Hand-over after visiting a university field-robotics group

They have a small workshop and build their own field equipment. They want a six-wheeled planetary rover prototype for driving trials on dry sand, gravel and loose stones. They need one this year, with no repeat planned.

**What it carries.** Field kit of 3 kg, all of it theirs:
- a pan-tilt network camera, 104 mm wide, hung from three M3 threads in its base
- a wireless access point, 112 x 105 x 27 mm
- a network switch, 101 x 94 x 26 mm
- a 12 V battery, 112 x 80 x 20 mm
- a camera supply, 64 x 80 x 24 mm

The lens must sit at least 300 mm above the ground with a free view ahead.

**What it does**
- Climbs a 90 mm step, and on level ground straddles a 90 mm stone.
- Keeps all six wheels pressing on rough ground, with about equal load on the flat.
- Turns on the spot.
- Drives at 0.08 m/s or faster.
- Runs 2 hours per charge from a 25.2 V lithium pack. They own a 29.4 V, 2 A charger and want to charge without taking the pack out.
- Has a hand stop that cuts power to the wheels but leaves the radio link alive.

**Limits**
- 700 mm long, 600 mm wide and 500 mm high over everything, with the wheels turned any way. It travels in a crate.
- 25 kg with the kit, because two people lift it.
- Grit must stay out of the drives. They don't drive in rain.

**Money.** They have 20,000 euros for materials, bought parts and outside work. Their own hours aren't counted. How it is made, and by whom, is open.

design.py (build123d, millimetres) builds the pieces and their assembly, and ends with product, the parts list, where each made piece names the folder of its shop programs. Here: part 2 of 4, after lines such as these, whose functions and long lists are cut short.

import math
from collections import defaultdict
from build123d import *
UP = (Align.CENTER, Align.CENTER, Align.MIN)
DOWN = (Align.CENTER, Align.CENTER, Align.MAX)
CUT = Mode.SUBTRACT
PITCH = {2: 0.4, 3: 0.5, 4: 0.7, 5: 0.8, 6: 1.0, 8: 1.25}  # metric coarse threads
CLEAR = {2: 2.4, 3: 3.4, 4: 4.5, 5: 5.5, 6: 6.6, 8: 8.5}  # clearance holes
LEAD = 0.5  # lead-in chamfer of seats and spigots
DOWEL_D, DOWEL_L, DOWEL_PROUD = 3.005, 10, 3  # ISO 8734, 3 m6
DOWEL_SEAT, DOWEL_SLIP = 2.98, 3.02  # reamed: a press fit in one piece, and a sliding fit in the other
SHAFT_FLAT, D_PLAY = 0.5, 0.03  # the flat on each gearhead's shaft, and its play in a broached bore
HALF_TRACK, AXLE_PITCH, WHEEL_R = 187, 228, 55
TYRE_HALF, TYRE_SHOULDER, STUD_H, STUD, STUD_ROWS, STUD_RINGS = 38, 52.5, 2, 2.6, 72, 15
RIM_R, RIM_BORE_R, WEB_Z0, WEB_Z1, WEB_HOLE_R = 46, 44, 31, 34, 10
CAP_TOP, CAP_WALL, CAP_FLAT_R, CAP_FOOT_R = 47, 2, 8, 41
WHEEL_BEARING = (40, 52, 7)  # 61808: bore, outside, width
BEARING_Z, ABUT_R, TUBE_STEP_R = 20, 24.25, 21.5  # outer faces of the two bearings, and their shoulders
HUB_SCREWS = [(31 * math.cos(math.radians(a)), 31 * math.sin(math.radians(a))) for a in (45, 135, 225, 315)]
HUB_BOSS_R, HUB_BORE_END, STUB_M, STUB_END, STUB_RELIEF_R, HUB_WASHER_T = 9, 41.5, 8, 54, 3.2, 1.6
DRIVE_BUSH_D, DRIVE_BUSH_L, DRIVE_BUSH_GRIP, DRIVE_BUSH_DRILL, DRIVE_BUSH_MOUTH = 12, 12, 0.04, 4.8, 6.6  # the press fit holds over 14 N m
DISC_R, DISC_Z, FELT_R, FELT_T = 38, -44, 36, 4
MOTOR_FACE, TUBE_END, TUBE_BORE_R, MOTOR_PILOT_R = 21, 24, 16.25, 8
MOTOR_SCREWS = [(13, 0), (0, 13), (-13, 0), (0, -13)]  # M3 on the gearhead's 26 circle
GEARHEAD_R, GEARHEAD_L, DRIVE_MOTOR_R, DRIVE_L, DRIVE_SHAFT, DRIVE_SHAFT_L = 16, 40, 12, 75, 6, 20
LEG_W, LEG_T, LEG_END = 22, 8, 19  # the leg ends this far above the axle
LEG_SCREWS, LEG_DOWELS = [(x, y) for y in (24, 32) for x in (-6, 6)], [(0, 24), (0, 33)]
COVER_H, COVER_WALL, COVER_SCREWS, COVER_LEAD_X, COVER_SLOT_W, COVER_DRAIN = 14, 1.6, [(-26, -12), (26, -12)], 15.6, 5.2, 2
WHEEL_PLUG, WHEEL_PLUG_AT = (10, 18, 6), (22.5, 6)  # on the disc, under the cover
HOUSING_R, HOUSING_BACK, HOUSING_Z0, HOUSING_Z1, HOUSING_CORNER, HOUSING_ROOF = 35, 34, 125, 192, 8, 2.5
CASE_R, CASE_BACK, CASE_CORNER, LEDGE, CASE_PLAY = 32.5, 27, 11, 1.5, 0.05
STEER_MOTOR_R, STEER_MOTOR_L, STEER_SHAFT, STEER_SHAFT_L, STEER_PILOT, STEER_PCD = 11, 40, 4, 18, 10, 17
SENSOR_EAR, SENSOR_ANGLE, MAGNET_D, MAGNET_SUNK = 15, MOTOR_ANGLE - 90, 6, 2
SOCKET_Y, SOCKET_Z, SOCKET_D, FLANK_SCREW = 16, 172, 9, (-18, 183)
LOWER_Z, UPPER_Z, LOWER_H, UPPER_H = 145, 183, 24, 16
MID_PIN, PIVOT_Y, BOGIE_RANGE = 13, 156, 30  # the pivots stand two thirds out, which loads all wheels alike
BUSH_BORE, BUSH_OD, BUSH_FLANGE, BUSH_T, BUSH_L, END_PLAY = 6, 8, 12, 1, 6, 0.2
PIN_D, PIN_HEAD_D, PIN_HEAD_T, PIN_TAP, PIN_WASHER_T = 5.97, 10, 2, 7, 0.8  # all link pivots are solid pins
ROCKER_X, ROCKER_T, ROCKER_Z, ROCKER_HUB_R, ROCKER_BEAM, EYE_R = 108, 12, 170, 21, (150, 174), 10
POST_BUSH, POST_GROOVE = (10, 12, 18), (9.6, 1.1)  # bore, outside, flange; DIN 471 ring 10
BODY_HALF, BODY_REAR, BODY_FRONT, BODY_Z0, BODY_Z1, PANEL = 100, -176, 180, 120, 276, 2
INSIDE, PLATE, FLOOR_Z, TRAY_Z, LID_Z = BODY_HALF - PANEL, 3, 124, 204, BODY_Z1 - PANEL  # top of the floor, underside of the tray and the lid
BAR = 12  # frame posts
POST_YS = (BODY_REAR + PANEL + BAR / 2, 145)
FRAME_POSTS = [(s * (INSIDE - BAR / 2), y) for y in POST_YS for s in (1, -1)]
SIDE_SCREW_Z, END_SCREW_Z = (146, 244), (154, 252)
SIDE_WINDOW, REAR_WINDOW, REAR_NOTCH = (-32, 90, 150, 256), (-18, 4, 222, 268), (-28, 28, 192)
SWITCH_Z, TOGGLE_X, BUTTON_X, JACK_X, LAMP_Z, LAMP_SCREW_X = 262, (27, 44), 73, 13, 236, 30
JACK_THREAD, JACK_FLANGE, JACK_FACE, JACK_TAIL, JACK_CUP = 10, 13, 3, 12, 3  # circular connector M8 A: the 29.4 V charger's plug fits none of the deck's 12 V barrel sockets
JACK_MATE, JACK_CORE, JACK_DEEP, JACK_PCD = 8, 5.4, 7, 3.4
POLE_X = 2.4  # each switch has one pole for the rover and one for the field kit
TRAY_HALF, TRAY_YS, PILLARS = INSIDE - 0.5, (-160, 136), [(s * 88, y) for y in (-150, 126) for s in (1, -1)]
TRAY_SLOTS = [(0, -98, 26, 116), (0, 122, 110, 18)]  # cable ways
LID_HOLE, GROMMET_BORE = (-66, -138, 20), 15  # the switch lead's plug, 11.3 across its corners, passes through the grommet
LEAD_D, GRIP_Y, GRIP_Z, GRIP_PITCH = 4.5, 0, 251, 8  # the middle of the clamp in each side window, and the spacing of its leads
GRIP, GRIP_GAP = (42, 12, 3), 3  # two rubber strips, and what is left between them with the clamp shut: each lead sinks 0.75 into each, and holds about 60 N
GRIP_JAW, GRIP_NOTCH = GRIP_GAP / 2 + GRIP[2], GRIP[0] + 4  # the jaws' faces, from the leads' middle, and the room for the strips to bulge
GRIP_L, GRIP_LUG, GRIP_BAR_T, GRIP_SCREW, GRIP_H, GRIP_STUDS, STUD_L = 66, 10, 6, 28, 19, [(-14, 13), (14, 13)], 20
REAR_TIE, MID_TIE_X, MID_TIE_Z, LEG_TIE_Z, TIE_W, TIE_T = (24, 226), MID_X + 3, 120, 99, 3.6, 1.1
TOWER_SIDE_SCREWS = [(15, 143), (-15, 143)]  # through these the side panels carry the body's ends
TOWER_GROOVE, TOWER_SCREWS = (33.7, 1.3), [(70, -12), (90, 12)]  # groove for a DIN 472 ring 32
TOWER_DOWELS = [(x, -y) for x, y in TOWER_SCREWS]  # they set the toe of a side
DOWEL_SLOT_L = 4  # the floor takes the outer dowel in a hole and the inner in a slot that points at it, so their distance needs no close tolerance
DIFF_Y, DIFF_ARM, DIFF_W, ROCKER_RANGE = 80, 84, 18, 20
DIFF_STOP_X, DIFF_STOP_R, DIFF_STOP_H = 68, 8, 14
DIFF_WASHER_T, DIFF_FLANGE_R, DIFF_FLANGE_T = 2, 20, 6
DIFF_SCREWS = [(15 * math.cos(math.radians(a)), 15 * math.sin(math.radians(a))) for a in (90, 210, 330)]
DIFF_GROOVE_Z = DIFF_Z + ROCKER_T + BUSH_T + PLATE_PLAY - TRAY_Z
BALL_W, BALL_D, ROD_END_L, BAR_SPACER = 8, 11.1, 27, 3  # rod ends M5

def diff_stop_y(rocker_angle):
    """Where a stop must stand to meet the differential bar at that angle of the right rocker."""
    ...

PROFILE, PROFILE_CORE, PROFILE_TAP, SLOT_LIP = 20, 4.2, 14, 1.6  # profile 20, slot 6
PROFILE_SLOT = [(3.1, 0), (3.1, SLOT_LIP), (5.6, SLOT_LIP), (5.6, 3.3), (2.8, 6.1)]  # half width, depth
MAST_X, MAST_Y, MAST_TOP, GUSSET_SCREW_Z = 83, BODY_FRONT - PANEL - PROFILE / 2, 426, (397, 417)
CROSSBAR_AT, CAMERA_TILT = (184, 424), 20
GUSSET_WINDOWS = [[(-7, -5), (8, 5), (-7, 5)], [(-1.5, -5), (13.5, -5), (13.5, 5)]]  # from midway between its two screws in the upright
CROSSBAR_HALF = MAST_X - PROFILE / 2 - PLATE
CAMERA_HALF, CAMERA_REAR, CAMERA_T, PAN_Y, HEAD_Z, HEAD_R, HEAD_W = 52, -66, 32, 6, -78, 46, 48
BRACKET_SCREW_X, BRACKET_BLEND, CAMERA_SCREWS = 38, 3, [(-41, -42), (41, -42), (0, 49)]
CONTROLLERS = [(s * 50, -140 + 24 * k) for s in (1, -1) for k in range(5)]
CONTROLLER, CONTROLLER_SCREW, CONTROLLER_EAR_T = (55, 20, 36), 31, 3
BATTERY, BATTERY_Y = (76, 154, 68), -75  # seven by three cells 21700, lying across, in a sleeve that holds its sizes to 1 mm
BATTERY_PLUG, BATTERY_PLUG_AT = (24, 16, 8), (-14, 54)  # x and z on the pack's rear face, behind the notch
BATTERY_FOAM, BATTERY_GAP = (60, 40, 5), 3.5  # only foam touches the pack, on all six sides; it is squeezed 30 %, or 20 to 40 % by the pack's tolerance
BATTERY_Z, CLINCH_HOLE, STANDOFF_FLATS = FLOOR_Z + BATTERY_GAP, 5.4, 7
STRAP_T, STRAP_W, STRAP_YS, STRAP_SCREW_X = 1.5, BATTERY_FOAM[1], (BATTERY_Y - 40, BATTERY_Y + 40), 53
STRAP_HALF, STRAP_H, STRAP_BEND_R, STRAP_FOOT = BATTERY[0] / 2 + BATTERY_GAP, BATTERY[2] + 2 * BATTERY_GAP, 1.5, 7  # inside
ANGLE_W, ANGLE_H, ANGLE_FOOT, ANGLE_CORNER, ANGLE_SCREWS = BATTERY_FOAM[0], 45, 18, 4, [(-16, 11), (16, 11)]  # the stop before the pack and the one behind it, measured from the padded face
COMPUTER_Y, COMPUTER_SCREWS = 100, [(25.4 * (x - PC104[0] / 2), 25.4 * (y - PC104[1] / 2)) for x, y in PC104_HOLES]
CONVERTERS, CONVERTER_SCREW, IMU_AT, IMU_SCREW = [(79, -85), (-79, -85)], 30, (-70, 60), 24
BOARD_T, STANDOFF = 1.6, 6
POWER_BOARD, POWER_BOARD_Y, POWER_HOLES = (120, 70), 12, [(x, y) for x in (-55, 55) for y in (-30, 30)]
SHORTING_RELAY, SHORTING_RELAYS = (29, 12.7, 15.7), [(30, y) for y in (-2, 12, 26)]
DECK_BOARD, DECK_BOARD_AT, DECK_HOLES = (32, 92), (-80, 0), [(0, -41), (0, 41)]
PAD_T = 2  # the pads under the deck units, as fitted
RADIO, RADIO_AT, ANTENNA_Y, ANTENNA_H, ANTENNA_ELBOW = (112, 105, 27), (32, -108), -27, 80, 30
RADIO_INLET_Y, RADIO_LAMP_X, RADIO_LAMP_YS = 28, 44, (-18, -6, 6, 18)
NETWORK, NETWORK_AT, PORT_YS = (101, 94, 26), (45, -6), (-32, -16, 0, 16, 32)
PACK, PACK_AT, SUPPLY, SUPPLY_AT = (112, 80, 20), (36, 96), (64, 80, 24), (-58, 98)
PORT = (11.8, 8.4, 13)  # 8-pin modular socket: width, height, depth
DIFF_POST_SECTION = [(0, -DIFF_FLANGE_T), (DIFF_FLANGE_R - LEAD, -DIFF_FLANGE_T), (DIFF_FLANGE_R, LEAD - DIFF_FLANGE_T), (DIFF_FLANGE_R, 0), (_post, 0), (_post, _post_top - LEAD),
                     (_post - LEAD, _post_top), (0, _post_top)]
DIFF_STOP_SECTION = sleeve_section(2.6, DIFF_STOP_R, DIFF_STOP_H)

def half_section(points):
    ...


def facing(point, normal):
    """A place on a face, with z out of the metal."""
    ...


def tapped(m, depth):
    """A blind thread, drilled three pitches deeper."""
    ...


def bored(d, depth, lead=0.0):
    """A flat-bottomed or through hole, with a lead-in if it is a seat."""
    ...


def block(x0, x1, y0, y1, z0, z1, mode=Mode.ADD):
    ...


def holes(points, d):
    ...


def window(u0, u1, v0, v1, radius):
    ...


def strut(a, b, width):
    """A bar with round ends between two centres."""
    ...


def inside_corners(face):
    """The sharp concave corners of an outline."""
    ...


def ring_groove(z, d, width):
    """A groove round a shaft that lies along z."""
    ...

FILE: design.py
def make_differential_bar():
    with BuildPart() as bar:
        with BuildSketch():
            SlotCenterToCenter(2 * DIFF_ARM, DIFF_W)
            Circle(POST_BUSH[2] / 2 + 3)
            holes([(0, 0)], POST_BUSH[1])  # H7
            holes([(DIFF_ARM, 0), (-DIFF_ARM, 0)], 5)
        extrude(amount=ROCKER_T)
    return bar.part


def make_differential_post():  # the origin is in the tray's underside
    with BuildPart() as post:
        revolve(half_section(DIFF_POST_SECTION), Axis.Z)
        ring_groove(DIFF_GROOVE_Z, *POST_GROOVE)
        with Locations(*DIFF_SCREWS):
            bored(4, DIFF_FLANGE_T)
    return post.part


def make_differential_stop():
    with BuildPart() as stop:
        revolve(half_section(DIFF_STOP_SECTION), Axis.Z)
    return stop.part


# ======================================================================== Body and mast
TOWER_HOLES = [(s * x, s * y) for s in (1, -1) for x, y in TOWER_SCREWS]
DOWEL_SLOTS, DOWEL_HOLES = [[(s * x, s * y) for s in (1, -1)] for x, y in TOWER_DOWELS]
DOWEL_SLOT_ANGLE = math.degrees(math.atan2(DOWEL_HOLES[0][1] - DOWEL_SLOTS[0][1], DOWEL_HOLES[0][0] - DOWEL_SLOTS[0][0]))
MAST_FEET = [(MAST_X, MAST_Y), (-MAST_X, MAST_Y)]
STRAP_HOLES = [(s * STRAP_SCREW_X, y) for y in STRAP_YS for s in (1, -1)]
BATTERY_STOPS = [Pos(0, BATTERY_Y, FLOOR_Z) * Rot(0, 0, turn) * Pos(0, BATTERY[1] / 2 + BATTERY_GAP) for turn in (0, 180)]
STOP_HOLES = [tuple((stop * Pos(*p)).position)[:2] for stop in BATTERY_STOPS for p in ANGLE_SCREWS]
UNIT_HOLES = ([(x, COMPUTER_Y + y) for x, y in COMPUTER_SCREWS], [(x, y + k * CONVERTER_SCREW) for x, y in CONVERTERS for k in (1, -1)], [(IMU_AT[0], IMU_AT[1] + k * IMU_SCREW) for k in (1, -1)])
CONTROLLER_HOLES = [(x + k * CONTROLLER_SCREW, y) for x, y in CONTROLLERS for k in (1, -1)]
POWER_STANDOFFS = [(x, POWER_BOARD_Y + y) for x, y in POWER_HOLES]
DECK_STANDOFFS = [(DECK_BOARD_AT[0] + x, DECK_BOARD_AT[1] + y) for x, y in DECK_HOLES]
DIFF_STOPS = [(DIFF_STOP_X, diff_stop_y(-ROCKER_RANGE)), (-DIFF_STOP_X, diff_stop_y(ROCKER_RANGE))]


def make_floor():
    with BuildPart() as floor:
        with BuildSketch():
            with Locations((0, (BODY_REAR + BODY_FRONT) / 2)):
                RectangleRounded(2 * INSIDE - 0.6, BODY_FRONT - BODY_REAR - 2 * PANEL - 0.6, 2)
            holes(TOWER_HOLES + MAST_FEET, CLEAR[5])
            holes(FRAME_POSTS + PILLARS + STRAP_HOLES + STOP_HOLES, CLEAR[4])
            holes(sum(UNIT_HOLES, []), CLEAR[3])
            holes(DOWEL_HOLES, DOWEL_SLIP)  # H7
            with Locations(*DOWEL_SLOTS):
                SlotOverall(DOWEL_SLOT_L, DOWEL_SLIP, rotation=DOWEL_SLOT_ANGLE, mode=CUT)
        extrude(amount=PLATE)
    return floor.part


def make_tray():
    with BuildPart() as tray:
        with BuildSketch():
            with Locations((0, sum(TRAY_YS) / 2)):
                RectangleRounded(2 * TRAY_HALF, TRAY_YS[1] - TRAY_YS[0], 3)
            for x, y, w, h in TRAY_SLOTS:
                window(x - w / 2, x + w / 2, y - h / 2, y + h / 2, 6)
            holes(TOWER_HOLES + DIFF_STOPS, CLEAR[5])
            holes(PILLARS + [(x, DIFF_Y + y) for x, y in DIFF_SCREWS], CLEAR[4])
            holes(CONTROLLER_HOLES + POWER_STANDOFFS, 3)
            holes([(0, DIFF_Y)], POST_BUSH[0])  # H7
        extrude(amount=PLATE)
    return tray.part


def make_frame_post():
    length = LID_Z - FLOOR_Z
    with BuildPart() as post:
        Box(BAR, BAR, length, align=UP)
        with Locations(facing((0, 0, 0), (0, 0, -1)), (0, 0, length)):
            tapped(4, 10)
        with Locations(*[facing((BAR / 2, 0, z - FLOOR_Z), (1, 0, 0)) for z in SIDE_SCREW_Z], *[facing((0, BAR / 2, z - FLOOR_Z), (0, 1, 0)) for z in END_SCREW_Z]):
            bored(4, BAR)
    return post.part


SIDE_SCREWS = [(y, z) for y in POST_YS for z in SIDE_SCREW_Z] + TOWER_SIDE_SCREWS
PANEL_STUDS = [(GRIP_Y + y, GRIP_Z + z) for y, z in GRIP_STUDS]
MAST_STAY = (MAST_Y, SIDE_SCREW_Z[1])  # where each side panel braces the mast


def wall(u0, u1):
    with Locations(((u0 + u1) / 2, (BODY_Z0 + LID_Z) / 2)):
        Rectangle(u1 - u0, LID_Z - BODY_Z0)


def make_side_panel():
    with BuildPart() as panel:
        with BuildSketch():
            wall(BODY_REAR + PANEL, BODY_FRONT - PANEL)
            window(*SIDE_WINDOW, 8)
            holes(SIDE_SCREWS + [MAST_STAY], CLEAR[4])
            holes(PANEL_STUDS, 3)  # flush clinch studs for the leads' clamp
        extrude(amount=PANEL)
    return panel.part


def make_grip_block():  # in the flat, like the side panel that carries it; the origin is among the leads
    end, notch, lug = GRIP_L / 2, GRIP_NOTCH / 2, GRIP_LUG - GRIP_JAW
    with BuildPart() as clamp:
        with BuildSketch() as flat:
            half = [(notch, GRIP_JAW), (notch, -GRIP_JAW), (end, -GRIP_JAW), (end, lug), (notch + 1, lug), (notch + 1, GRIP_H)]
            Polygon(*half, *[(-x, y) for x, y in half[::-1]], align=None)
            fillet(flat.vertices().group_by(Axis.Y)[-1], 3)
            holes(GRIP_STUDS, CLEAR[3])
        extrude(amount=GRIP[1])
        with Locations(*[facing((k * GRIP_SCREW, lug, GRIP[1] / 2), (0, 1, 0)) for k in (1, -1)]):
            bored(CLEAR[3], GRIP_LUG)
    return clamp.part


def make_grip_bar():  # two screws draw it up against the block's lugs
    with BuildPart() as bar:
        Box(GRIP[1], GRIP_BAR_T, GRIP_L, align=(Align.CENTER, Align.MAX, Align.CENTER))
        with Locations(*[facing((0, 0, k * GRIP_SCREW), (0, 1, 0)) for k in (1, -1)]):
            bored(3, GRIP_BAR_T)
    return bar.part


def make_cable_grip():  # lines each jaw of the clamp
    return case(GRIP, 1)


def make_rear_panel():
    with BuildPart() as panel:
        with BuildSketch():
            wall(-BODY_HALF, BODY_HALF)
            window(*REAR_WINDOW, 3)
            window(REAR_NOTCH[0], REAR_NOTCH[1], BODY_Z0 - 20, REAR_NOTCH[2], 12)
            holes([(x, z) for x, _ in FRAME_POSTS[:2] for z in END_SCREW_Z], CLEAR[4])
            holes([(x, SWITCH_Z) for x in TOGGLE_X], 6.4)
            holes([(BUTTON_X, SWITCH_Z)], 12.2)
            holes([(JACK_X, SWITCH_Z)], JACK_THREAD + 0.2)
        extrude(amount=PANEL)
    return panel.part


def make_front_panel():
    with BuildPart() as panel:
        with BuildSketch():
            wall(-BODY_HALF, BODY_HALF)
            holes([(x, z) for x, _ in MAST_FEET for z in END_SCREW_Z] + [(s * LAMP_SCREW_X, LAMP_Z) for s in (1, -1)], CLEAR[4])
            holes([(0, LAMP_Z)], 10)
        extrude(amount=PANEL)
    return panel.part


def make_lid():
    gap = PROFILE / 2 + 0.4
    with BuildPart() as lid:
        with BuildSketch():
            with Locations((0, (BODY_REAR + BODY_FRONT) / 2)):
                Rectangle(2 * BODY_HALF, BODY_FRONT - BODY_REAR)
            for x, y in MAST_FEET:
                window(x - gap, x + gap, y - gap, BODY_FRONT + 5, 1)
            holes(FRAME_POSTS, CLEAR[4])
            holes(DECK_STANDOFFS, CLEAR[3])
            holes([LID_HOLE[:2]], LID_HOLE[2])
        extrude(amount=PANEL)
    return lid.part

def make_battery_strap():
    half, top, foot = STRAP_HALF, STRAP_H, STRAP_SCREW_X + STRAP_FOOT
    with BuildPart() as strap:
        with BuildSketch(Plane.XZ) as side:
            Polygon((half, top), (half, 0), (foot, 0), (foot, STRAP_T), (half + STRAP_T, STRAP_T), (half + STRAP_T, top + STRAP_T),
                    (-half - STRAP_T, top + STRAP_T), (-half - STRAP_T, STRAP_T), (-foot, STRAP_T), (-foot, 0), (-half, 0), (-half, top), align=None)
            for x, z, outside in ((half, top, 0), (half + STRAP_T, STRAP_T, 0), (half, 0, 1), (half + STRAP_T, top + STRAP_T, 1)):
                fillet([v for v in side.vertices() if math.dist((abs(v.X), v.Y), (x, z)) < 0.01], STRAP_BEND_R + outside * STRAP_T)
        extrude(amount=STRAP_W / 2, both=True)
        with Locations((STRAP_SCREW_X, 0, STRAP_T), (-STRAP_SCREW_X, 0, STRAP_T)):
            bored(CLINCH_HOLE, STRAP_T)
    return strap.part


def make_battery_stop():  # the origin is on the floor, in the padded face; its foot points away from the pack
    with BuildPart() as stop:
        with BuildSketch(Plane.YZ) as side:
            Polygon((0, 0), (ANGLE_FOOT, 0), (ANGLE_FOOT, PANEL), (PANEL, PANEL), (PANEL, ANGLE_H), (0, ANGLE_H), align=None)
            fillet(side.vertices().sort_by_distance((PANEL, PANEL))[0], PANEL)
            fillet(side.vertices().sort_by_distance((0, 0))[0], 2 * PANEL)
        extrude(amount=ANGLE_W / 2, both=True)
        fillet(stop.edges().filter_by(Axis.Y).group_by(Axis.Z)[-1], ANGLE_CORNER)
        with Locations(*[(x, y, PANEL) for x, y in ANGLE_SCREWS]):
            bored(CLINCH_HOLE, PANEL)
    return stop.part


def make_battery_foam():  # soft closed-cell sponge, about 40 kPa as fitted
    return case(BATTERY_FOAM, 4)


def profile_outline():
    """The outline of the slotted mast profile, corner by corner."""
    h = PROFILE / 2
    side = [(h, 1 - h), *[(h - depth, -w) for w, depth in PROFILE_SLOT], *[(h - depth, w) for w, depth in PROFILE_SLOT[::-1]], (h, h - 1)]
    return [(x * c - y * s, x * s + y * c) for c, s in ((1, 0), (0, 1), (-1, 0), (0, -1)) for x, y in side]


def profile(length, both_ends):
    with BuildPart() as bar:
        with BuildSketch():
            Polygon(*profile_outline(), align=None)
            Circle(PROFILE_CORE / 2, mode=CUT)
        extrude(amount=length)
        with Locations(facing((0, 0, 0), (0, 0, -1)), *[(0, 0, length)] * both_ends):
            bored(5, PROFILE_TAP)
    return bar.part


def make_mast_upright():
    return profile(MAST_TOP - FLOOR_Z, False)


def make_mast_crossbar():
    return profile(2 * CROSSBAR_HALF, True)


def make_gusset():  # in the flat: x is forward, y is height
    (y, z), low, rear = CROSSBAR_AT, GUSSET_SCREW_Z[0] - 7, MAST_Y - PROFILE / 2
    with BuildPart() as gusset:
        with BuildSketch() as flat:
            Polygon((rear, low), (rear + PROFILE, low), (y + 10, z - 10), (y + 10, z + 9), (y - 10, z + 9), (rear, MAST_TOP), align=None)
            fillet(flat.vertices(), 2)
            with BuildSketch(mode=CUT) as windows:  # they leave a slanting rib
                with Locations((MAST_Y, sum(GUSSET_SCREW_Z) / 2)):
                    for corners in GUSSET_WINDOWS:
                        Polygon(*corners, align=None)
                fillet(windows.vertices(), 1)
            holes([(MAST_Y, h) for h in GUSSET_SCREW_Z], CLEAR[4])
            holes([CROSSBAR_AT], CLEAR[5])
        extrude(amount=PLATE)
    return gusset.part


def make_camera_bracket():
    half = CAMERA_HALF - 3
    with BuildPart() as bracket:
        with BuildSketch() as flat:
            with Locations((0, PAN_Y)):
                Circle(half + 3)
            for s in (1, -1):
                strut((s * (half - 8), PAN_Y), (s * (half - 8), CAMERA_REAR + 11), 16)
            fillet([v for v in inside_corners(flat.face()) if v.Y < -30], BRACKET_BLEND)
            with Locations((0, -4)):
                Circle(29, mode=CUT)
            for s in (1, -1):
                with Locations((s * 19, 37)):
                    SlotOverall(17, 6, rotation=90 - s * 25, mode=CUT)
            with Locations((0, -39.5)):
                SlotOverall(12, 5, mode=CUT)
            holes([(s * BRACKET_SCREW_X, 0) for s in (1, -1)], CLEAR[4])
            holes(CAMERA_SCREWS, CLEAR[3])
        extrude(amount=PANEL)
    return bracket.part


def board(size, points):
    with BuildPart() as bare:
        with BuildSketch():
            Rectangle(*size)
            holes(points, 3.2)
        extrude(amount=BOARD_T)
    return bare.part


def make_power_board():  # fuses, charging diode, motor relays with precharge, monitor and clamp, watchdog timer, and the relays that short the drive motors' windings
    return board(POWER_BOARD, POWER_HOLES)


def make_deck_board():  # shares the extra battery's 12 V among the field kit
    return board(DECK_BOARD, DECK_HOLES)


# ======================================================================== Bought pieces
HEADS = {"ISO4762": {2: (3.8, 2, 1.5), 3: (5.5, 3, 2.5), 4: (7, 4, 3), 5: (8.5, 5, 4)}, "ISO7380": {3: (5.7, 1.65, 2), 4: (7.6, 2.2, 2.5), 5: (9.5, 2.75, 3), 6: (10.5, 3.3, 4)}}  # across, high, key


def hexagon(across_flats, z0, z1, mode=Mode.ADD):
    with BuildSketch(Plane.XY.offset(z0)) as outline:
        RegularPolygon(across_flats / 2, 6, major_radius=False)
    extrude(outline.sketch, amount=z1 - z0, mode=mode)


def make_screw(standard, m, length):
    across, high, key = HEADS[standard][m]
    crown = [(across / 2, 0.9 * high), (0.45 * across, high)] if standard == "ISO4762" else [(across / 2, 0.15 * high), (0.42 * across, 0.55 * high), (0.24 * across, high)]
    with BuildPart() as screw:
        revolve(half_section([(0, -length), (0.38 * m, -length), (m / 2, 0.12 * m - length), (m / 2, 0), (across / 2, 0), *crown, (0, high)]), Axis.Z)
        hexagon(key, 0.4 * high, high, CUT)
    return screw.part


def make_nut(m, across_flats, height):
    with BuildPart() as nut:
        hexagon(across_flats, 0, height)
        r, edge = across_flats / 2, min(0.1 * m, 0.2 * height)
        revolve(half_section([(m / 2, 0), (r, 0), (1.2 * r, 1.3 * edge), (1.2 * r, height - 1.3 * edge), (r, height), (m / 2, height)]), Axis.Z, mode=Mode.INTERSECT)
    return nut.part


def make_lock_nut(m, across_flats, metal, height):  # ISO 10511
    with BuildPart() as nut:
        add(make_nut(m, across_flats, metal))
        revolve(half_section([(m / 2, metal), (0.47 * across_flats, metal), (0.4 * across_flats, height), (m / 2, height)]), Axis.Z)
    return nut.part


def make_clinch_nut():  # M4
    with BuildPart() as nut:
        revolve(half_section([(2, -0.9), (CLINCH_HOLE / 2, -0.9), (CLINCH_HOLE / 2, 0), (3.95, 0), (3.95, 2), (2, 2)]), Axis.Z)
    return nut.part


def make_clinch_stud():  # M3; the origin is in its flush head
    with BuildPart() as stud:
        Cylinder(1.5, STUD_L, align=UP)
        chamfer(stud.edges().group_by(Axis.Z)[-1], 0.35)
    return stud.part


def make_spring_pin(d, length):  # ISO 8752, as driven in; it runs down from the origin
    wall = 0.2 * d
    with BuildPart() as pin:
        Cylinder(d / 2, length, align=DOWN)
        chamfer(pin.edges().filter_by(GeomType.CIRCLE), wall, wall / 2)
        Cylinder(d / 2 - wall, length, align=DOWN, mode=CUT)
        block(-0.06 * d, 0.06 * d, -d, 0, -length, 0, CUT)
    return pin.part


def make_ring(bore, outside, height):
    with BuildPart() as ring:
        Cylinder(outside / 2, height, align=UP)
        Cylinder(bore / 2, height, align=UP, mode=CUT)
    return ring.part


def make_pin(d, length):
    with BuildPart() as pin:
        Cylinder(d / 2, length, align=UP)
        chamfer(pin.edges().filter_by(GeomType.CIRCLE), min(0.1 * d, 0.3))
    return pin.part


def make_inner_ring(bore, outside, width):
    r, rim, e = bore / 2, bore / 2 + 0.16 * (outside - bore), 0.3
    with BuildPart() as ring:
        revolve(half_section([(r + e, 0), (rim, 0), (rim, width), (r + e, width), (r, width - e), (r, e)]), Axis.Z)
    return ring.part


def make_outer_ring(bore, outside, width):  # with the balls and seals, which stand back from its faces
    inner, lip = bore / 2 + 0.16 * (outside - bore) + 0.05, outside / 2 - 0.16 * (outside - bore)
    with BuildPart() as ring:
        revolve(half_section([(inner, 0.3), (lip, 0.3), (lip, 0), (outside / 2 - 0.3, 0), (outside / 2, 0.3), (outside / 2, width - 0.3), (outside / 2 - 0.3, width),
                              (lip, width), (lip, width - 0.3), (inner, width - 0.3)]), Axis.Z)
    return ring.part


def make_snap_ring(bore, outside, thickness):  # without the circlips' plier lugs
    with BuildPart() as ring:
        add(make_ring(bore, outside, thickness))
        block(0, outside, -1.5, 1.5, 0, thickness, CUT)
    return ring.part


def make_bush(bore, outside, flange):  # as pressed in: free, it is 0.1 larger outside
    r, sunk = outside / 2, BUSH_T - BUSH_L
    with BuildPart() as bush:
        revolve(half_section([(bore / 2 + 0.02, sunk), (r - 0.3, sunk), (r, sunk + LEAD), (r, 0), (flange / 2, 0), (flange / 2, BUSH_T), (bore / 2 + 0.02, BUSH_T)]), Axis.Z)
    return bush.part


def make_hammer_nut():
    with BuildPart() as nut:
        with BuildSketch(Plane.YZ):
            Polygon((-5, 0), (-5, -2.1), (-4, -3.1), (4, -3.1), (5, -2.1), (5, 0), (2.9, 0), (2.9, 1.3), (-2.9, 1.3), (-2.9, 0), align=None)
        extrude(amount=2.9, both=True)
        Cylinder(2, 10, mode=CUT)
    return nut.part


def make_pillar(length):
    with BuildPart() as pillar:
        hexagon(STANDOFF_FLATS, 0, length)
        with Locations(Rot(180, 0, 0), (0, 0, length)):
            bored(4, 10)
    return pillar.part


def make_standoff():  # male-female M3
    flats, stud, undercut = 5.5, 6, 1.5 * PITCH[3]
    with BuildPart() as standoff:
        Cylinder(0.59 * flats, STANDOFF, align=UP)
        chamfer(standoff.edges().filter_by(GeomType.CIRCLE), 0.08 * flats)
        with BuildSketch():
            RegularPolygon(flats / 2, 6, major_radius=False, rotation=30)
        extrude(amount=STANDOFF, mode=Mode.INTERSECT)
        with Locations((0, 0, STANDOFF)):
            bored(3, 4.5)
        Cylinder(1.5 - 0.65 * PITCH[3], undercut, align=DOWN)
        with Locations((0, 0, -undercut)):
            Cylinder(1.5, stud - undercut, align=DOWN)
        chamfer(standoff.edges().group_by(Axis.Z)[0], 0.6 * PITCH[3])
    return standoff.part


def make_rod_end():  # the ball's bore runs along y, the shank points down
    with BuildPart() as eye:
        Cylinder(8, 6, rotation=(90, 0, 0))
        with Locations((0, 0, -ROD_END_L)):
            Cylinder(4.5, ROD_END_L - 7.5, align=UP)
            Cylinder(2.5, 11, align=UP, mode=CUT)
        Sphere(BALL_D / 2 + 0.03, mode=CUT)
    return eye.part


def make_rod_ball():
    with BuildPart() as ball:
        Sphere(BALL_D / 2)
        Box(BALL_D + 1, BALL_W, BALL_D + 1, mode=Mode.INTERSECT)
        Cylinder(2.5, BALL_W, rotation=(90, 0, 0), mode=CUT)
    return ball.part


def make_threaded_rod():
    with BuildPart() as rod:
        Cylinder(2.5, 45, align=DOWN)
    return rod.part


def make_tyre():
    crown = lambda z: WHEEL_R - (WHEEL_R - TYRE_SHOULDER) * abs(z / TYRE_HALF) ** 2.5
    rings = [(k - (STUD_RINGS - 1) / 2) * (2 * TYRE_HALF - STUD - 1) / (STUD_RINGS - 1) for k in range(STUD_RINGS)]
    carcass = [(crown(z) - STUD_H - 0.2, z + k * (STUD / 2 + 0.3)) for z in rings for k in (-1, 1)]
    bore, edge = RIM_R + 0.03, carcass[0][0]

    def stud_ring(z):
        stud = [Vector(crown(z) - sunk, k * STUD / 2, z - STUD / 2) for sunk, k in ((STUD_H, -1), (0, -1), (0, 1), (STUD_H, 1))]
        outline = Wire.make_polygon([p.rotate(Axis.Z, 360 * k / STUD_ROWS) for k in range(STUD_ROWS) for p in stud])
        return Solid.extrude(Face(outline, [Wire.make_circle(bore + 1, Plane.XY.offset(z - STUD / 2))]), (0, 0, STUD))

    with BuildPart() as tyre:
        revolve(half_section([(bore, -TYRE_HALF), (edge, -TYRE_HALF), *carcass, (edge, TYRE_HALF), (bore, TYRE_HALF)]), Axis.Z)
    return tyre.part.fuse(*map(stud_ring, rings))


def d_shaft(d, length, flat_from):
    """A gearhead's output shaft, with its flat toward +x."""
    with BuildPart() as shaft:
        Cylinder(d / 2 - 0.005, length, align=UP)
        chamfer(shaft.edges().group_by(Axis.Z)[-1], 0.3)
        Cylinder(d / 2 - 0.005, 8, align=DOWN)
        block(d / 2 - SHAFT_FLAT, d, -d, d, flat_from, length, CUT)
    return shaft.part


def make_drive_motor():  # gearhead, motor and encoder; the origin is the mounting face
    with BuildPart() as motor:
        revolve(half_section([(0, -DRIVE_L), (DRIVE_MOTOR_R - 1, -DRIVE_L), (DRIVE_MOTOR_R - 1, 6 - DRIVE_L), (DRIVE_MOTOR_R, 6 - DRIVE_L), (DRIVE_MOTOR_R, -GEARHEAD_L), (GEARHEAD_R, -GEARHEAD_L),
                              (GEARHEAD_R, 0), (MOTOR_PILOT_R - 0.02, 0), (MOTOR_PILOT_R - 0.02, 2), (DRIVE_SHAFT / 2 + 0.02, 2), (DRIVE_SHAFT / 2 + 0.02, -8), (0, -8)]), Axis.Z)
        with Locations(*MOTOR_SCREWS):
            bored(3, 6)
    return motor.part


def make_drive_shaft():
    return d_shaft(DRIVE_SHAFT, DRIVE_SHAFT_L, 8)


def make_steering_motor():
    r = STEER_MOTOR_R
    with BuildPart() as motor:
        revolve(half_section([(0, -STEER_MOTOR_L), (r - 1, -STEER_MOTOR_L), (r - 1, -28), (r, -28), (r, 0), (STEER_PILOT / 2 - 0.02, 0), (STEER_PILOT / 2 - 0.02, 2),
                              (STEER_SHAFT / 2 + 0.02, 2), (STEER_SHAFT / 2 + 0.02, -8), (0, -8)]), Axis.Z)
        with PolarLocations(STEER_PCD / 2, 3):
            bored(2, 4)
    return motor.part


def make_steering_motor_shaft():
    return d_shaft(STEER_SHAFT, STEER_SHAFT_L, 7)


def make_angle_sensor():
    with BuildPart() as sensor:
        with BuildSketch():
            SlotCenterToCenter(2 * SENSOR_EAR, 7)
            holes([(SENSOR_EAR, 0), (-SENSOR_EAR, 0)], CLEAR[2])
        extrude(amount=2)
        Cylinder(10.5, 9, align=UP)
    return sensor.part


def make_steering_socket():  # z points out of the housing; socket and mated plug are one piece here
    r, through = SOCKET_D / 2 - 0.05, HOUSING_BACK - CASE_BACK + LEDGE + 0.05
    with BuildPart() as socket:
        revolve(half_section([(0, 0), (0, -2), (r - 1, -2), (r - 1, -through - 2), (r - 0.2, -through - 2), (r + 0.45, -through), (r, -through), (r, 0)]), Axis.Z)
        with Locations((0, 0, -2)):  # four sprung barbs
            with PolarLocations(0, 2, angular_range=180):
                Box(2 * SOCKET_D, 2, through, align=DOWN, mode=CUT)
        with Locations((0, -3, 0)):
            Box(10, 22, 8, align=UP)
        fillet(socket.edges().group_by(Axis.Z)[-1], 1.5)
    return socket.part


def case(size, corner, edge=0.0):
    with BuildPart() as box:
        with BuildSketch():
            RectangleRounded(size[0], size[1], corner)
        extrude(amount=size[2])
        if edge:
            fillet(box.edges().group_by(Axis.Z)[-1], edge)
    return box.part


def make_controller():
    with BuildPart() as unit:
        add(case((*CONTROLLER[:2], CONTROLLER[2] - 5), 1.5))
        for x, w in ((-19, 9), (-4, 9), (16, 16)):  # supply, bus and motor plugs
            block(x - w / 2, x + w / 2, -4, 4, CONTROLLER[2] - 5, CONTROLLER[2])
        with BuildSketch():  # mounting ears
            RectangleRounded(2 * CONTROLLER_SCREW + 8, 10, 3)
            holes([(CONTROLLER_SCREW, 0), (-CONTROLLER_SCREW, 0)], CLEAR[3])
        extrude(amount=CONTROLLER_EAR_T)
    return unit.part


def make_battery():  # the pack, its socket and the mated plug are one piece here
    with BuildPart() as battery:
        with BuildSketch(Plane.XZ):
            RectangleRounded(BATTERY[0], BATTERY[2], 6, align=(Align.CENTER, Align.MIN))
        extrude(amount=BATTERY[1] / 2, both=True)
        with BuildSketch(Plane.XZ.offset(BATTERY[1] / 2)):
            with Locations(BATTERY_PLUG_AT):
                RectangleRounded(*BATTERY_PLUG[:2], 1.5)
        extrude(amount=BATTERY_PLUG[2])
    return battery.part


def make_wheel_plug():  # the motor's socket and the mated plug are one piece here
    return case(WHEEL_PLUG, 1)


def make_shorting_relay():
    return case(SHORTING_RELAY, 1)


def make_computer():
    with BuildPart() as unit:
        with Locations(*COMPUTER_SCREWS):
            Cylinder(3, 26, align=UP)
        for z in (8, 24):  # processor board and CAN card
            block(-45, 45, -48, 48, z, z + BOARD_T)
        block(-24, 36, -44, -36, 8, 24)
        block(-22, 22, -24, 20, 25, 29)
        with Locations((0, -2, 29)):
            with GridLocations(6, 1, 8, 1):
                Box(2, 44, 12, align=UP)
        for x in (-24, 0, 24):
            block(x - 8, x + 8, 30, 44, 25, 38)
        block(-10, 10, -46, -36, 25, 34)
        with Locations(*[facing((x, y, 0), (0, 0, -1)) for x, y in COMPUTER_SCREWS]):
            bored(3, 7)
    return unit.part


def make_converter():
    with BuildPart() as unit:
        add(case((34, 2 * CONVERTER_SCREW + 12, 18), 2))
        for y in (-28, 28):
            block(-12, 12, y - 5, y + 5, 18, 28)
        with Locations((0, 0, 18)):
            with GridLocations(6, 1, 5, 1):
                Box(2, 38, 8, align=UP)
        with Locations(*[facing((0, k * CONVERTER_SCREW, 0), (0, 0, -1)) for k in (1, -1)]):
            bored(3, 7)
    return unit.part


def make_inertial_sensor():
    with BuildPart() as unit:
        add(case((2 * IMU_SCREW + 10, 38, 22), 4, 2))
        with Locations(*[facing((k * IMU_SCREW, 0, 0), (0, 0, -1)) for k in (1, -1)]):
            bored(3, 7)
    return unit.part


def make_toggle():  # the origin is the panel's face
    with BuildPart() as switch:
        block(-5.7, 5.7, -6.5, 6.5, -PANEL - 12, -PANEL)
        with Locations((0, 0, -PANEL)):
            Cylinder(3, PANEL + 6, align=UP)
        with Locations(Location((0, 0, 5), (0, -6, 0))):
            Cone(1.2, 1.7, 11, align=UP)
        with GridLocations(2 * POLE_X, 8, 2, 2):
            block(-1.2, 1.2, -0.4, 0.4, -PANEL - 17, -PANEL - 12)
    return switch.part


def make_stop_button():
    with BuildPart() as button:
        revolve(half_section([(0, -18), (6, -18), (6, 0), (7, 0), (7, 4), (6, 8), (3.5, 10), (0, 10.5)]), Axis.Z)
        with GridLocations(2 * POLE_X, 6, 2, 2):
            block(-1.2, 1.2, -0.4, 0.4, -23, -18)
    return button.part


def make_charge_jack():  # shell, insert and contacts are one piece here
    r, rim, floor = JACK_THREAD / 2, JACK_FLANGE / 2, JACK_FACE - JACK_DEEP
    with BuildPart() as jack:
        revolve(half_section([(0, -JACK_TAIL), (r, -JACK_TAIL), (r, 0), (rim, 0), (rim, JACK_FACE - 0.4), (rim - 0.4, JACK_FACE), (JACK_MATE / 2, JACK_FACE), (JACK_MATE / 2, floor),
                              (JACK_CORE / 2, floor), (JACK_CORE / 2, JACK_FACE - 0.5), (0, JACK_FACE - 0.5)]), Axis.Z)
        with PolarLocations(JACK_PCD / 2, 3, start_angle=30):
            with Locations((0, 0, JACK_FACE)):
                bored(1, JACK_DEEP)
            with Locations((0, 0, -JACK_TAIL)):
                Cylinder(0.7, JACK_CUP, align=DOWN)
    return jack.part


def make_lamp():  # the origin is its back
    with BuildPart() as lamp:
        add(case((2 * LAMP_SCREW_X + 20, 36, 24), 8, 2))
        with Locations((0, 0, 24)):
            with GridLocations(24, 1, 3, 1):
                Cone(4, 10, 6, align=DOWN, mode=CUT)
        with Locations(*[facing((k * LAMP_SCREW_X, 0, 0), (0, 0, -1)) for k in (1, -1)]):
            bored(4, 9)
    return lamp.part


def port(x, y, z, way):
    """A modular socket in a face that looks along x."""
    block(x, x - way * PORT[2], y - PORT[0] / 2, y + PORT[0] / 2, z - PORT[1] / 2, z + PORT[1] / 2, CUT)


def radio_section(inset):
    with BuildSketch(Plane.XZ) as section:
        Polygon((-RADIO[0] / 2, 0), (RADIO[0] / 2 - 12 - inset, 0), (RADIO[0] / 2 - inset, 11), (RADIO[0] / 2 - inset, RADIO[2] - inset), (-RADIO[0] / 2, RADIO[2] - inset), align=None)
        fillet(section.vertices().sort_by_distance((RADIO[0], RADIO[2]))[0], 14 - inset)
    return section.sketch


def make_access_point():
    left = -RADIO[0] / 2
    with BuildPart() as unit:
        extrude(radio_section(1.5), amount=RADIO[1] / 2, both=True)
        port(left, -2, 13, -1)
        with Locations(facing((left, RADIO_INLET_Y, 13), (-1, 0, 0))):
            bored(5.5, 9.5)
        with Locations(facing((left, ANTENNA_Y, 14), (-1, 0, 0))):  # the antenna on its elbow
            Cylinder(4.5, ANTENNA_ELBOW, align=UP)
        with Locations((left - ANTENNA_ELBOW, ANTENNA_Y, 14)):
            Sphere(5.5)
            Cone(5, 3.8, ANTENNA_H, align=UP)
        fillet(unit.edges().group_by(Axis.Z)[-1], 2.5)
    return unit.part


def make_access_point_cover():
    with BuildPart() as cover:
        extrude(radio_section(0), amount=RADIO[1] / 2, both=True)
        extrude(radio_section(1.5), amount=RADIO[1] / 2, both=True, mode=CUT)
        Box(2 * RADIO[0], 2 * RADIO[1], 11, align=UP, mode=CUT)
        with BuildSketch():  # windows for its four lamps
            with Locations(*[(RADIO_LAMP_X, y) for y in RADIO_LAMP_YS]):
                SlotOverall(8, 2, rotation=90)
        extrude(amount=RADIO[2], mode=CUT)
    return cover.part


def make_network_switch():
    with BuildPart() as unit:
        with BuildSketch(Plane.YZ):
            RectangleRounded(NETWORK[1], NETWORK[2], 2, align=(Align.CENTER, Align.MIN))
        extrude(amount=NETWORK[0] / 2, both=True)
        for y in PORT_YS:
            port(NETWORK[0] / 2, y, 13, 1)
        with Locations(facing((NETWORK[0] / 2, PORT_YS[0] - 10, 8), (1, 0, 0))):  # power lamp
            bored(3, 1)
    return unit.part


def make_patch_plug():  # z points out of the socket
    with BuildPart() as plug:
        block(-PORT[0] / 2 + 0.05, PORT[0] / 2 - 0.05, -PORT[1] / 2 + 0.05, PORT[1] / 2 - 0.05, -PORT[2], 0)
        with BuildSketch():
            RectangleRounded(13.5, 11, 2)
        with BuildSketch(Plane.XY.offset(20)):
            RectangleRounded(8, 7.5, 2)
        loft()
    return plug.part


def make_deck_plug():  # header and mated plug are one piece here
    with BuildPart() as plug:
        Box(12, 9.6, 11, align=UP)
        Box(10, 8.4, 22, align=UP)
        block(5, 7.5, -2, 2, 9, 19)
    return plug.part


def make_extra_battery():
    with BuildPart() as pack:
        add(case(PACK, 8, 3))
        with BuildSketch(Plane.XY.offset(PACK[2] / 2)):  # the seam between its shells
            RectangleRounded(PACK[0], PACK[1], 8)
            RectangleRounded(PACK[0] - 1, PACK[1] - 1, 7.5, mode=CUT)
        extrude(amount=0.4, both=True, mode=CUT)
        with BuildSketch(Plane.XY.offset(PACK[2])):  # a ring moulded in the lid
            Circle(27)
            Circle(25.5, mode=CUT)
        extrude(amount=-0.5, mode=CUT)
        with Locations(facing((20, PACK[1] / 2, 6), (0, 1, 0))):  # charge socket
            bored(5.6, 9)
    return pack.part


def make_camera_supply():
    with BuildPart() as unit:
        add(case(SUPPLY, 5, 2))
        with BuildSketch(Plane.XY.offset(SUPPLY[2])):  # the voltage selector in its recess
            RectangleRounded(14, 14, 2)
            Circle(4.5, mode=CUT)
        extrude(amount=-1, mode=CUT)
    return unit.part


def make_supply_plug():  # z points out of the socket
    with BuildPart() as plug:
        Cone(5.5, 4, SUPPLY_PLUG_L, align=UP)
        Cylinder(2.75, 9, align=DOWN)
    return plug.part


def make_pad():
    return case((50, 50, PAD_T), 2)


def make_tie_pad():
    with BuildPart() as pad:
        add(case((28, 28, 1.5), 1))
        Box(12, 12, 5, align=UP)
        block(-7, 7, -2.5, 2.5, 1.5, 3.5, CUT)
    return pad.part


def make_tie_block():
    with BuildPart() as saddle:
        Box(13, 9, 6, align=UP)
        block(-2.5, 2.5, -5, 5, 2, 4, CUT)
    return saddle.part


TIE_BORE, TIE_Z = 13, 8.5


def make_cable_tie():  # on its adhesive foot, with the cables along y; drawn before it is pulled tight
    with BuildPart() as tie:
        Box(10, 10, 2, align=UP)
        with BuildSketch(Plane.XZ):
            with Locations((0, TIE_Z)):
                Circle(TIE_BORE / 2 + 1)
                Circle(TIE_BORE / 2, mode=CUT)
        extrude(amount=1.8, both=True)
        block(-2.5, 2.5, -2.5, 2.5, TIE_Z + TIE_BORE / 2 + 0.2, TIE_Z + TIE_BORE / 2 + 4)
    return tie.part


def make_leg_tie():  # round the leg and the lead at its +y edge; +x is the wheel's side
    x, y = LEG_T / 2, LEG_W / 2
    inside = [(-x, -y), (x, -y), (x, y + LEAD_D), (x - LEAD_D, y + LEAD_D), (-x, y)]
    with BuildPart() as tie:
        with BuildSketch():
            Polygon(*inside, align=None)
            offset(amount=TIE_T)
            Polygon(*inside, align=None, mode=CUT)
        extrude(amount=TIE_W / 2, both=True)
        block(-3, 3, -y - 5, -y, -3, 3)
    return tie.part


def make_grommet():  # the origin is the lid's outer face
    r, flange = LID_HOLE[2] / 2, 2
    with BuildPart() as grommet:
        with Locations((0, 0, flange / 2), (0, 0, -PANEL - flange / 2)):
            Cylinder(r + 2.5, flange)
        fillet(grommet.edges(), 0.4 * flange)
        Cylinder(r, PANEL, align=DOWN)
        with Locations((0, 0, flange)):
            bored(GROMMET_BORE, PANEL + 2 * flange)
        fillet(grommet.edges().filter_by(GeomType.CIRCLE).filter_by(lambda e: abs(2 * e.radius - GROMMET_BORE) < 0.01), 0.2 * flange)
    return grommet.part


def make_profile_cap():
    with BuildPart() as cap:
        add(case((PROFILE, PROFILE, 3), 1.5, 1))
        Cylinder(PROFILE_CORE / 2 + 0.045, 6, align=DOWN)
    return cap.part


CAMERA_PORT, CAMERA_INLET_X, SUPPLY_PLUG_L = (28, -CAMERA_T / 2 - 2), -32, 24  # x and z of the network socket in its rear face, and x of the supply's


def make_camera_base():  # the origin is its top face, under the crossbar
    with BuildPart() as base:
        with BuildSketch() as plan:
            with BuildLine():
                Polyline((CAMERA_HALF, PAN_Y), (CAMERA_HALF, CAMERA_REAR), (-CAMERA_HALF, CAMERA_REAR), (-CAMERA_HALF, PAN_Y))
                ThreePointArc((-CAMERA_HALF, PAN_Y), (0, PAN_Y + CAMERA_HALF), (CAMERA_HALF, PAN_Y))
            make_face()
            fillet(plan.vertices().group_by(Axis.Y)[0], 4)
        extrude(amount=CAMERA_T, dir=(0, 0, -1))
        fillet(base.edges().group_by(Axis.Z)[0], 3)
        x, z = CAMERA_PORT
        block(x - PORT[0] / 2, x + PORT[0] / 2, CAMERA_REAR, CAMERA_REAR + PORT[2], z - PORT[1] / 2, z + PORT[1] / 2, CUT)
        block(-14, 14, CAMERA_REAR, CAMERA_REAR + 5, z - 5, z + 5, CUT)
        with Locations(facing((CAMERA_INLET_X, CAMERA_REAR, z), (0, -1, 0))):
            bored(5.5, 9.5)
        block(-13, 13, CAMERA_REAR + 6, CAMERA_REAR + 17, -0.4, 0, CUT)  # recess for the label
        with Locations((BRACKET_SCREW_X, 0), (-BRACKET_SCREW_X, 0)):
            bored(10, 3)
        with Locations(*CAMERA_SCREWS):
            bored(3, 7)
        with Locations(facing((0, PAN_Y, -CAMERA_T), (0, 0, -1))):  # pan bearing
            bored(30.1, 10)
            with Locations((0, 0, -6)):
                bored(36.1, 4.1)
    return base.part


def make_camera_yoke():  # the origin is on the pan axis, level with the base's top
    top = -CAMERA_T - 0.5
    with BuildPart() as yoke:
        with BuildSketch(Plane.XZ):
            with BuildLine():
                Polyline((0, HEAD_Z - HEAD_R - 2), (0, 10 - CAMERA_T), (18, 10 - CAMERA_T), (18, 6.05 - CAMERA_T), (15, 6.05 - CAMERA_T), (15, top), (HEAD_R + 4, top), (HEAD_R + 2, HEAD_Z))
                RadiusArc((HEAD_R + 2, HEAD_Z), (0, HEAD_Z - HEAD_R - 2), HEAD_R + 2)
            make_face()
        revolve(axis=Axis.Z)
        block(-HEAD_W / 2 - 0.5, HEAD_W / 2 + 0.5, -60, 60, HEAD_Z - 60, top - 3, CUT)
        with Locations((0, 0, HEAD_Z)):
            Cylinder(5.05, HEAD_W + 13, rotation=(0, 90, 0), mode=CUT)
    return yoke.part


def make_camera_head():  # the origin is on the tilt axis; it looks along y
    r = -HEAD_Z - CAMERA_T - 4.5
    with BuildPart() as head:
        Cylinder(r, HEAD_W, rotation=(0, 90, 0))
        fillet(head.edges().filter_by(GeomType.CIRCLE), 4)
        Cylinder(5, HEAD_W + 12.9, rotation=(0, 90, 0))
        with Locations(facing((0, HEAD_R, 0), (0, 1, 0))):  # lens hood, with the infrared lamps round the lens
            Cylinder(20, 20, align=DOWN)
            Cone(9, 13, 4, align=DOWN, mode=CUT)
            with PolarLocations(16.3, 8):
                bored(4, 1)
    return head.part


# ======================================================================== Where the copies go, what moves, and in which order it is built
PLACES, BODIES = defaultdict(list), defaultdict(list, body=[])
JOINS, JOINTS, LOOPS, STOPS, COUPLES, DRIVES, TYRES, ORDER = [], [], [], [], [], [], [], []
X, Y, Z = Vector(1, 0, 0), Vector(0, 1, 0), Vector(0, 0, 1)
SIDES = ((1, "right"), (-1, "left"))
FLIP = Rot(180, 0, 0)
TERRAIN = {"holds_by": "load"}  # nothing in the rover holds the suspension: the ground under the wheels sets it
# Every screw and nut without a nylon insert goes in with medium thread locker, which is not listed as a join


def copy(piece, body, place, *joins):
    """Places one copy on a body and gives its name; joins are (other copy, how)."""
    PLACES[piece].append(place)
    name = f"{piece}-{len(PLACES[piece])}"
    BODIES[body].append(name)
    JOINS.extend([name, other, how] for other, how in joins)
    return name


def frame(origin, z_dir, x_dir=None):
    return Plane(origin=origin, z_dir=z_dir, x_dir=x_dir).location


def numbers(vector):
    return [round(v, 4) + 0.0 for v in vector]


def put(names, way=None, travel=0):
    step = {"put": [names] if isinstance(names, str) else list(names)}
    return {**step, "from": numbers(way), "travel": travel} if way else step


def drive_in(piece, body, places, travel=None):
    """One step: screws that go in side by side."""
    return put([copy(piece, body, p) for p in places], Plane(places[0]).z_dir, travel or float(piece.rpartition("x")[2]) + 3)


def group(name, steps):
    ORDER.append({"group": name, "steps": steps})
    return "@" + name


def hinge(name, on, moves, at, axis, reach=None, **more):
    JOINTS.append({"name": name, "type": "hinge", "on": on, "moves": moves, "at": numbers(at), "axis": numbers(axis), **({"range": list(reach)} if reach else {}), **more})


def bearing(kind, place, inner_body, shaft, outer_body, seat):
    return [copy(f"{kind} bearing inner ring", inner_body, place, (shaft, "press")), copy(f"{kind} bearing outer ring", outer_body, place, (seat, "press"))]


def bearing_on(kind, place, inner_body, shaft, outer_body, *joins):
    """Set on a shaft with retaining compound; its outer ring slides into its seat."""
    return [copy(f"{kind} bearing inner ring", inner_body, place, (shaft, "glue")), copy(f"{kind} bearing outer ring", outer_body, place, *joins)]


def bearing_in(kind, place, inner_body, outer_body, seat):
    """Pressed into a seat; its inner ring slides on its journal."""
    return [copy(f"{kind} bearing inner ring", inner_body, place), copy(f"{kind} bearing outer ring", outer_body, place, (seat, "press"))]


def dowels(body, holder, places):
    """Dowels pressed into a face; z points out of it."""
    return put([copy("Dowel pin", body, p * Pos(0, 0, DOWEL_PROUD - DOWEL_L), (holder, "press")) for p in places], Plane(places[0]).z_dir, DOWEL_L)


def bush_steps(body, holder, faces, piece="Bush"):
    """A flanged bush pressed in at each (point, way out)."""
    return [put(copy(piece, body, frame(at, way), (holder, "press")), way, BUSH_L + 6) for at, way in faces]


def pins(piece, body, holder, places, travel):
    """Pivot pins, set in with retaining compound."""
    return put([copy(piece, body, p, (holder, "glue")) for p in places], -Plane(places[0]).z_dir, travel)


def keepers(body, places, length):
    """The washers and screws on the ends of those pins."""
    ends = [p * Pos(0, 0, length) for p in places]
    return [drive_in("Pin washer", body, ends, 10), drive_in("Screw M3x6", body, [p * Pos(0, 0, PIN_WASHER_T) for p in ends], 14)]


def corner_pins(s, y):
    return [frame((s * (HALF_TRACK - HOUSING_BACK - PIN_HEAD_T), y, z), X * -s) for z in (LOWER_Z, UPPER_Z)]


def bogie_pins(s, e):
    return [frame((s * ROCKER_X, e * PIVOT_Y, z), X * s) for z in (LOWER_Z, UPPER_Z)]

def wheel(name, leg, s, y):
    """Builds a wheel on its own, and gives the steps that fit it to its leg."""
    out, turning = X * s, f"{name} wheel"
    hub = frame((s * HALF_TRACK, y, WHEEL_R), out, Y * s)
    at = lambda z, x=0, y=0: hub * Pos(x, y, z)
    width, cover = WHEEL_BEARING[2], at(DISC_Z) * Rot(0, 180, 0)
    hand = -s * math.copysign(1, y)  # the lead comes down the edge of the leg that is farther from the links
    tube, sleeve = copy("Motor tube", leg, hub), copy("Hub sleeve", turning, hub)
    motor, shaft = copy("Drive motor", leg, at(MOTOR_FACE)), copy("Drive motor shaft", turning, at(MOTOR_FACE))
    rim, driver = copy("Rim", turning, hub), copy("Drive hub", turning, hub)
    tyre = copy("Tyre", turning, hub, (rim, "glue"))
    sleeved = group(f"{name} hub", [
        put(sleeve),
        put(bearing_in("Wheel", at(-BEARING_Z), leg, turning, sleeve), out, 52),
        put(copy("Wheel spacer", turning, at(width - BEARING_Z)), out, 45),
        put(bearing_in("Wheel", at(BEARING_Z - width), leg, turning, sleeve), out, 20)])
    bushed = group(f"{name} drive hub", [put(driver), put(copy("Drive bush", turning, at(HUB_BORE_END - DRIVE_BUSH_L), (driver, "press")), -out, 24)])
    shod = group(f"{name} rim", [put(rim), put(tyre, out, 80)])
    whole = group(turning, [
        put(tube),
        dowels(leg, tube, [cover * Pos(*p) for p in LEG_DOWELS]),
        put(copy("Wheel felt", leg, at(-TYRE_HALF), (tube, "glue")), out, 70),
        put([motor, shaft], -out, 90),
        drive_in("Screw M3x8", leg, [at(TUBE_END, *p) for p in MOTOR_SCREWS]),
        put(copy("Wheel plug", leg, cover * Pos(hand * WHEEL_PLUG_AT[0], WHEEL_PLUG_AT[1]), (tube, "glue")), -out, 5),
        put(sleeved, out, 68),
        put(copy("Wheel snap ring", leg, at(BEARING_Z), (tube, "snap")), out, 25),
        put(bushed, out, 25),
        put(shod, out, 95),
        drive_in("Button screw M4x12", turning, [at(WEB_Z1, *p) for p in HUB_SCREWS]),
        put(copy("Hubcap", turning, hub), out, 24),
        put(copy("Hub washer", turning, at(CAP_TOP)), out, 10),
        put(copy("Hub nut", turning, at(CAP_TOP + HUB_WASHER_T)), out, 10)])
    hinge(turning, leg, turning, hub.position, -X)
    DRIVES.append({"joint": turning, "by": [motor, shaft], "rated": 2.3, "peak": 4, "speed": 104})  # 318:1, 17 rpm: 0.1 m/s
    TYRES.append([turning, tyre])
    return [put(whole, out, 110),
            drive_in("Button screw M4x16", leg, [at(DISC_Z - LEG_T, *p) * FLIP for p in LEG_SCREWS]),
            put(copy("Motor cover" if hand > 0 else "Mirrored motor cover", leg, cover), -out, 20),
            drive_in("Screw M3x8", leg, [cover * Pos(*p, 3) for p in COVER_SCREWS], 22)]
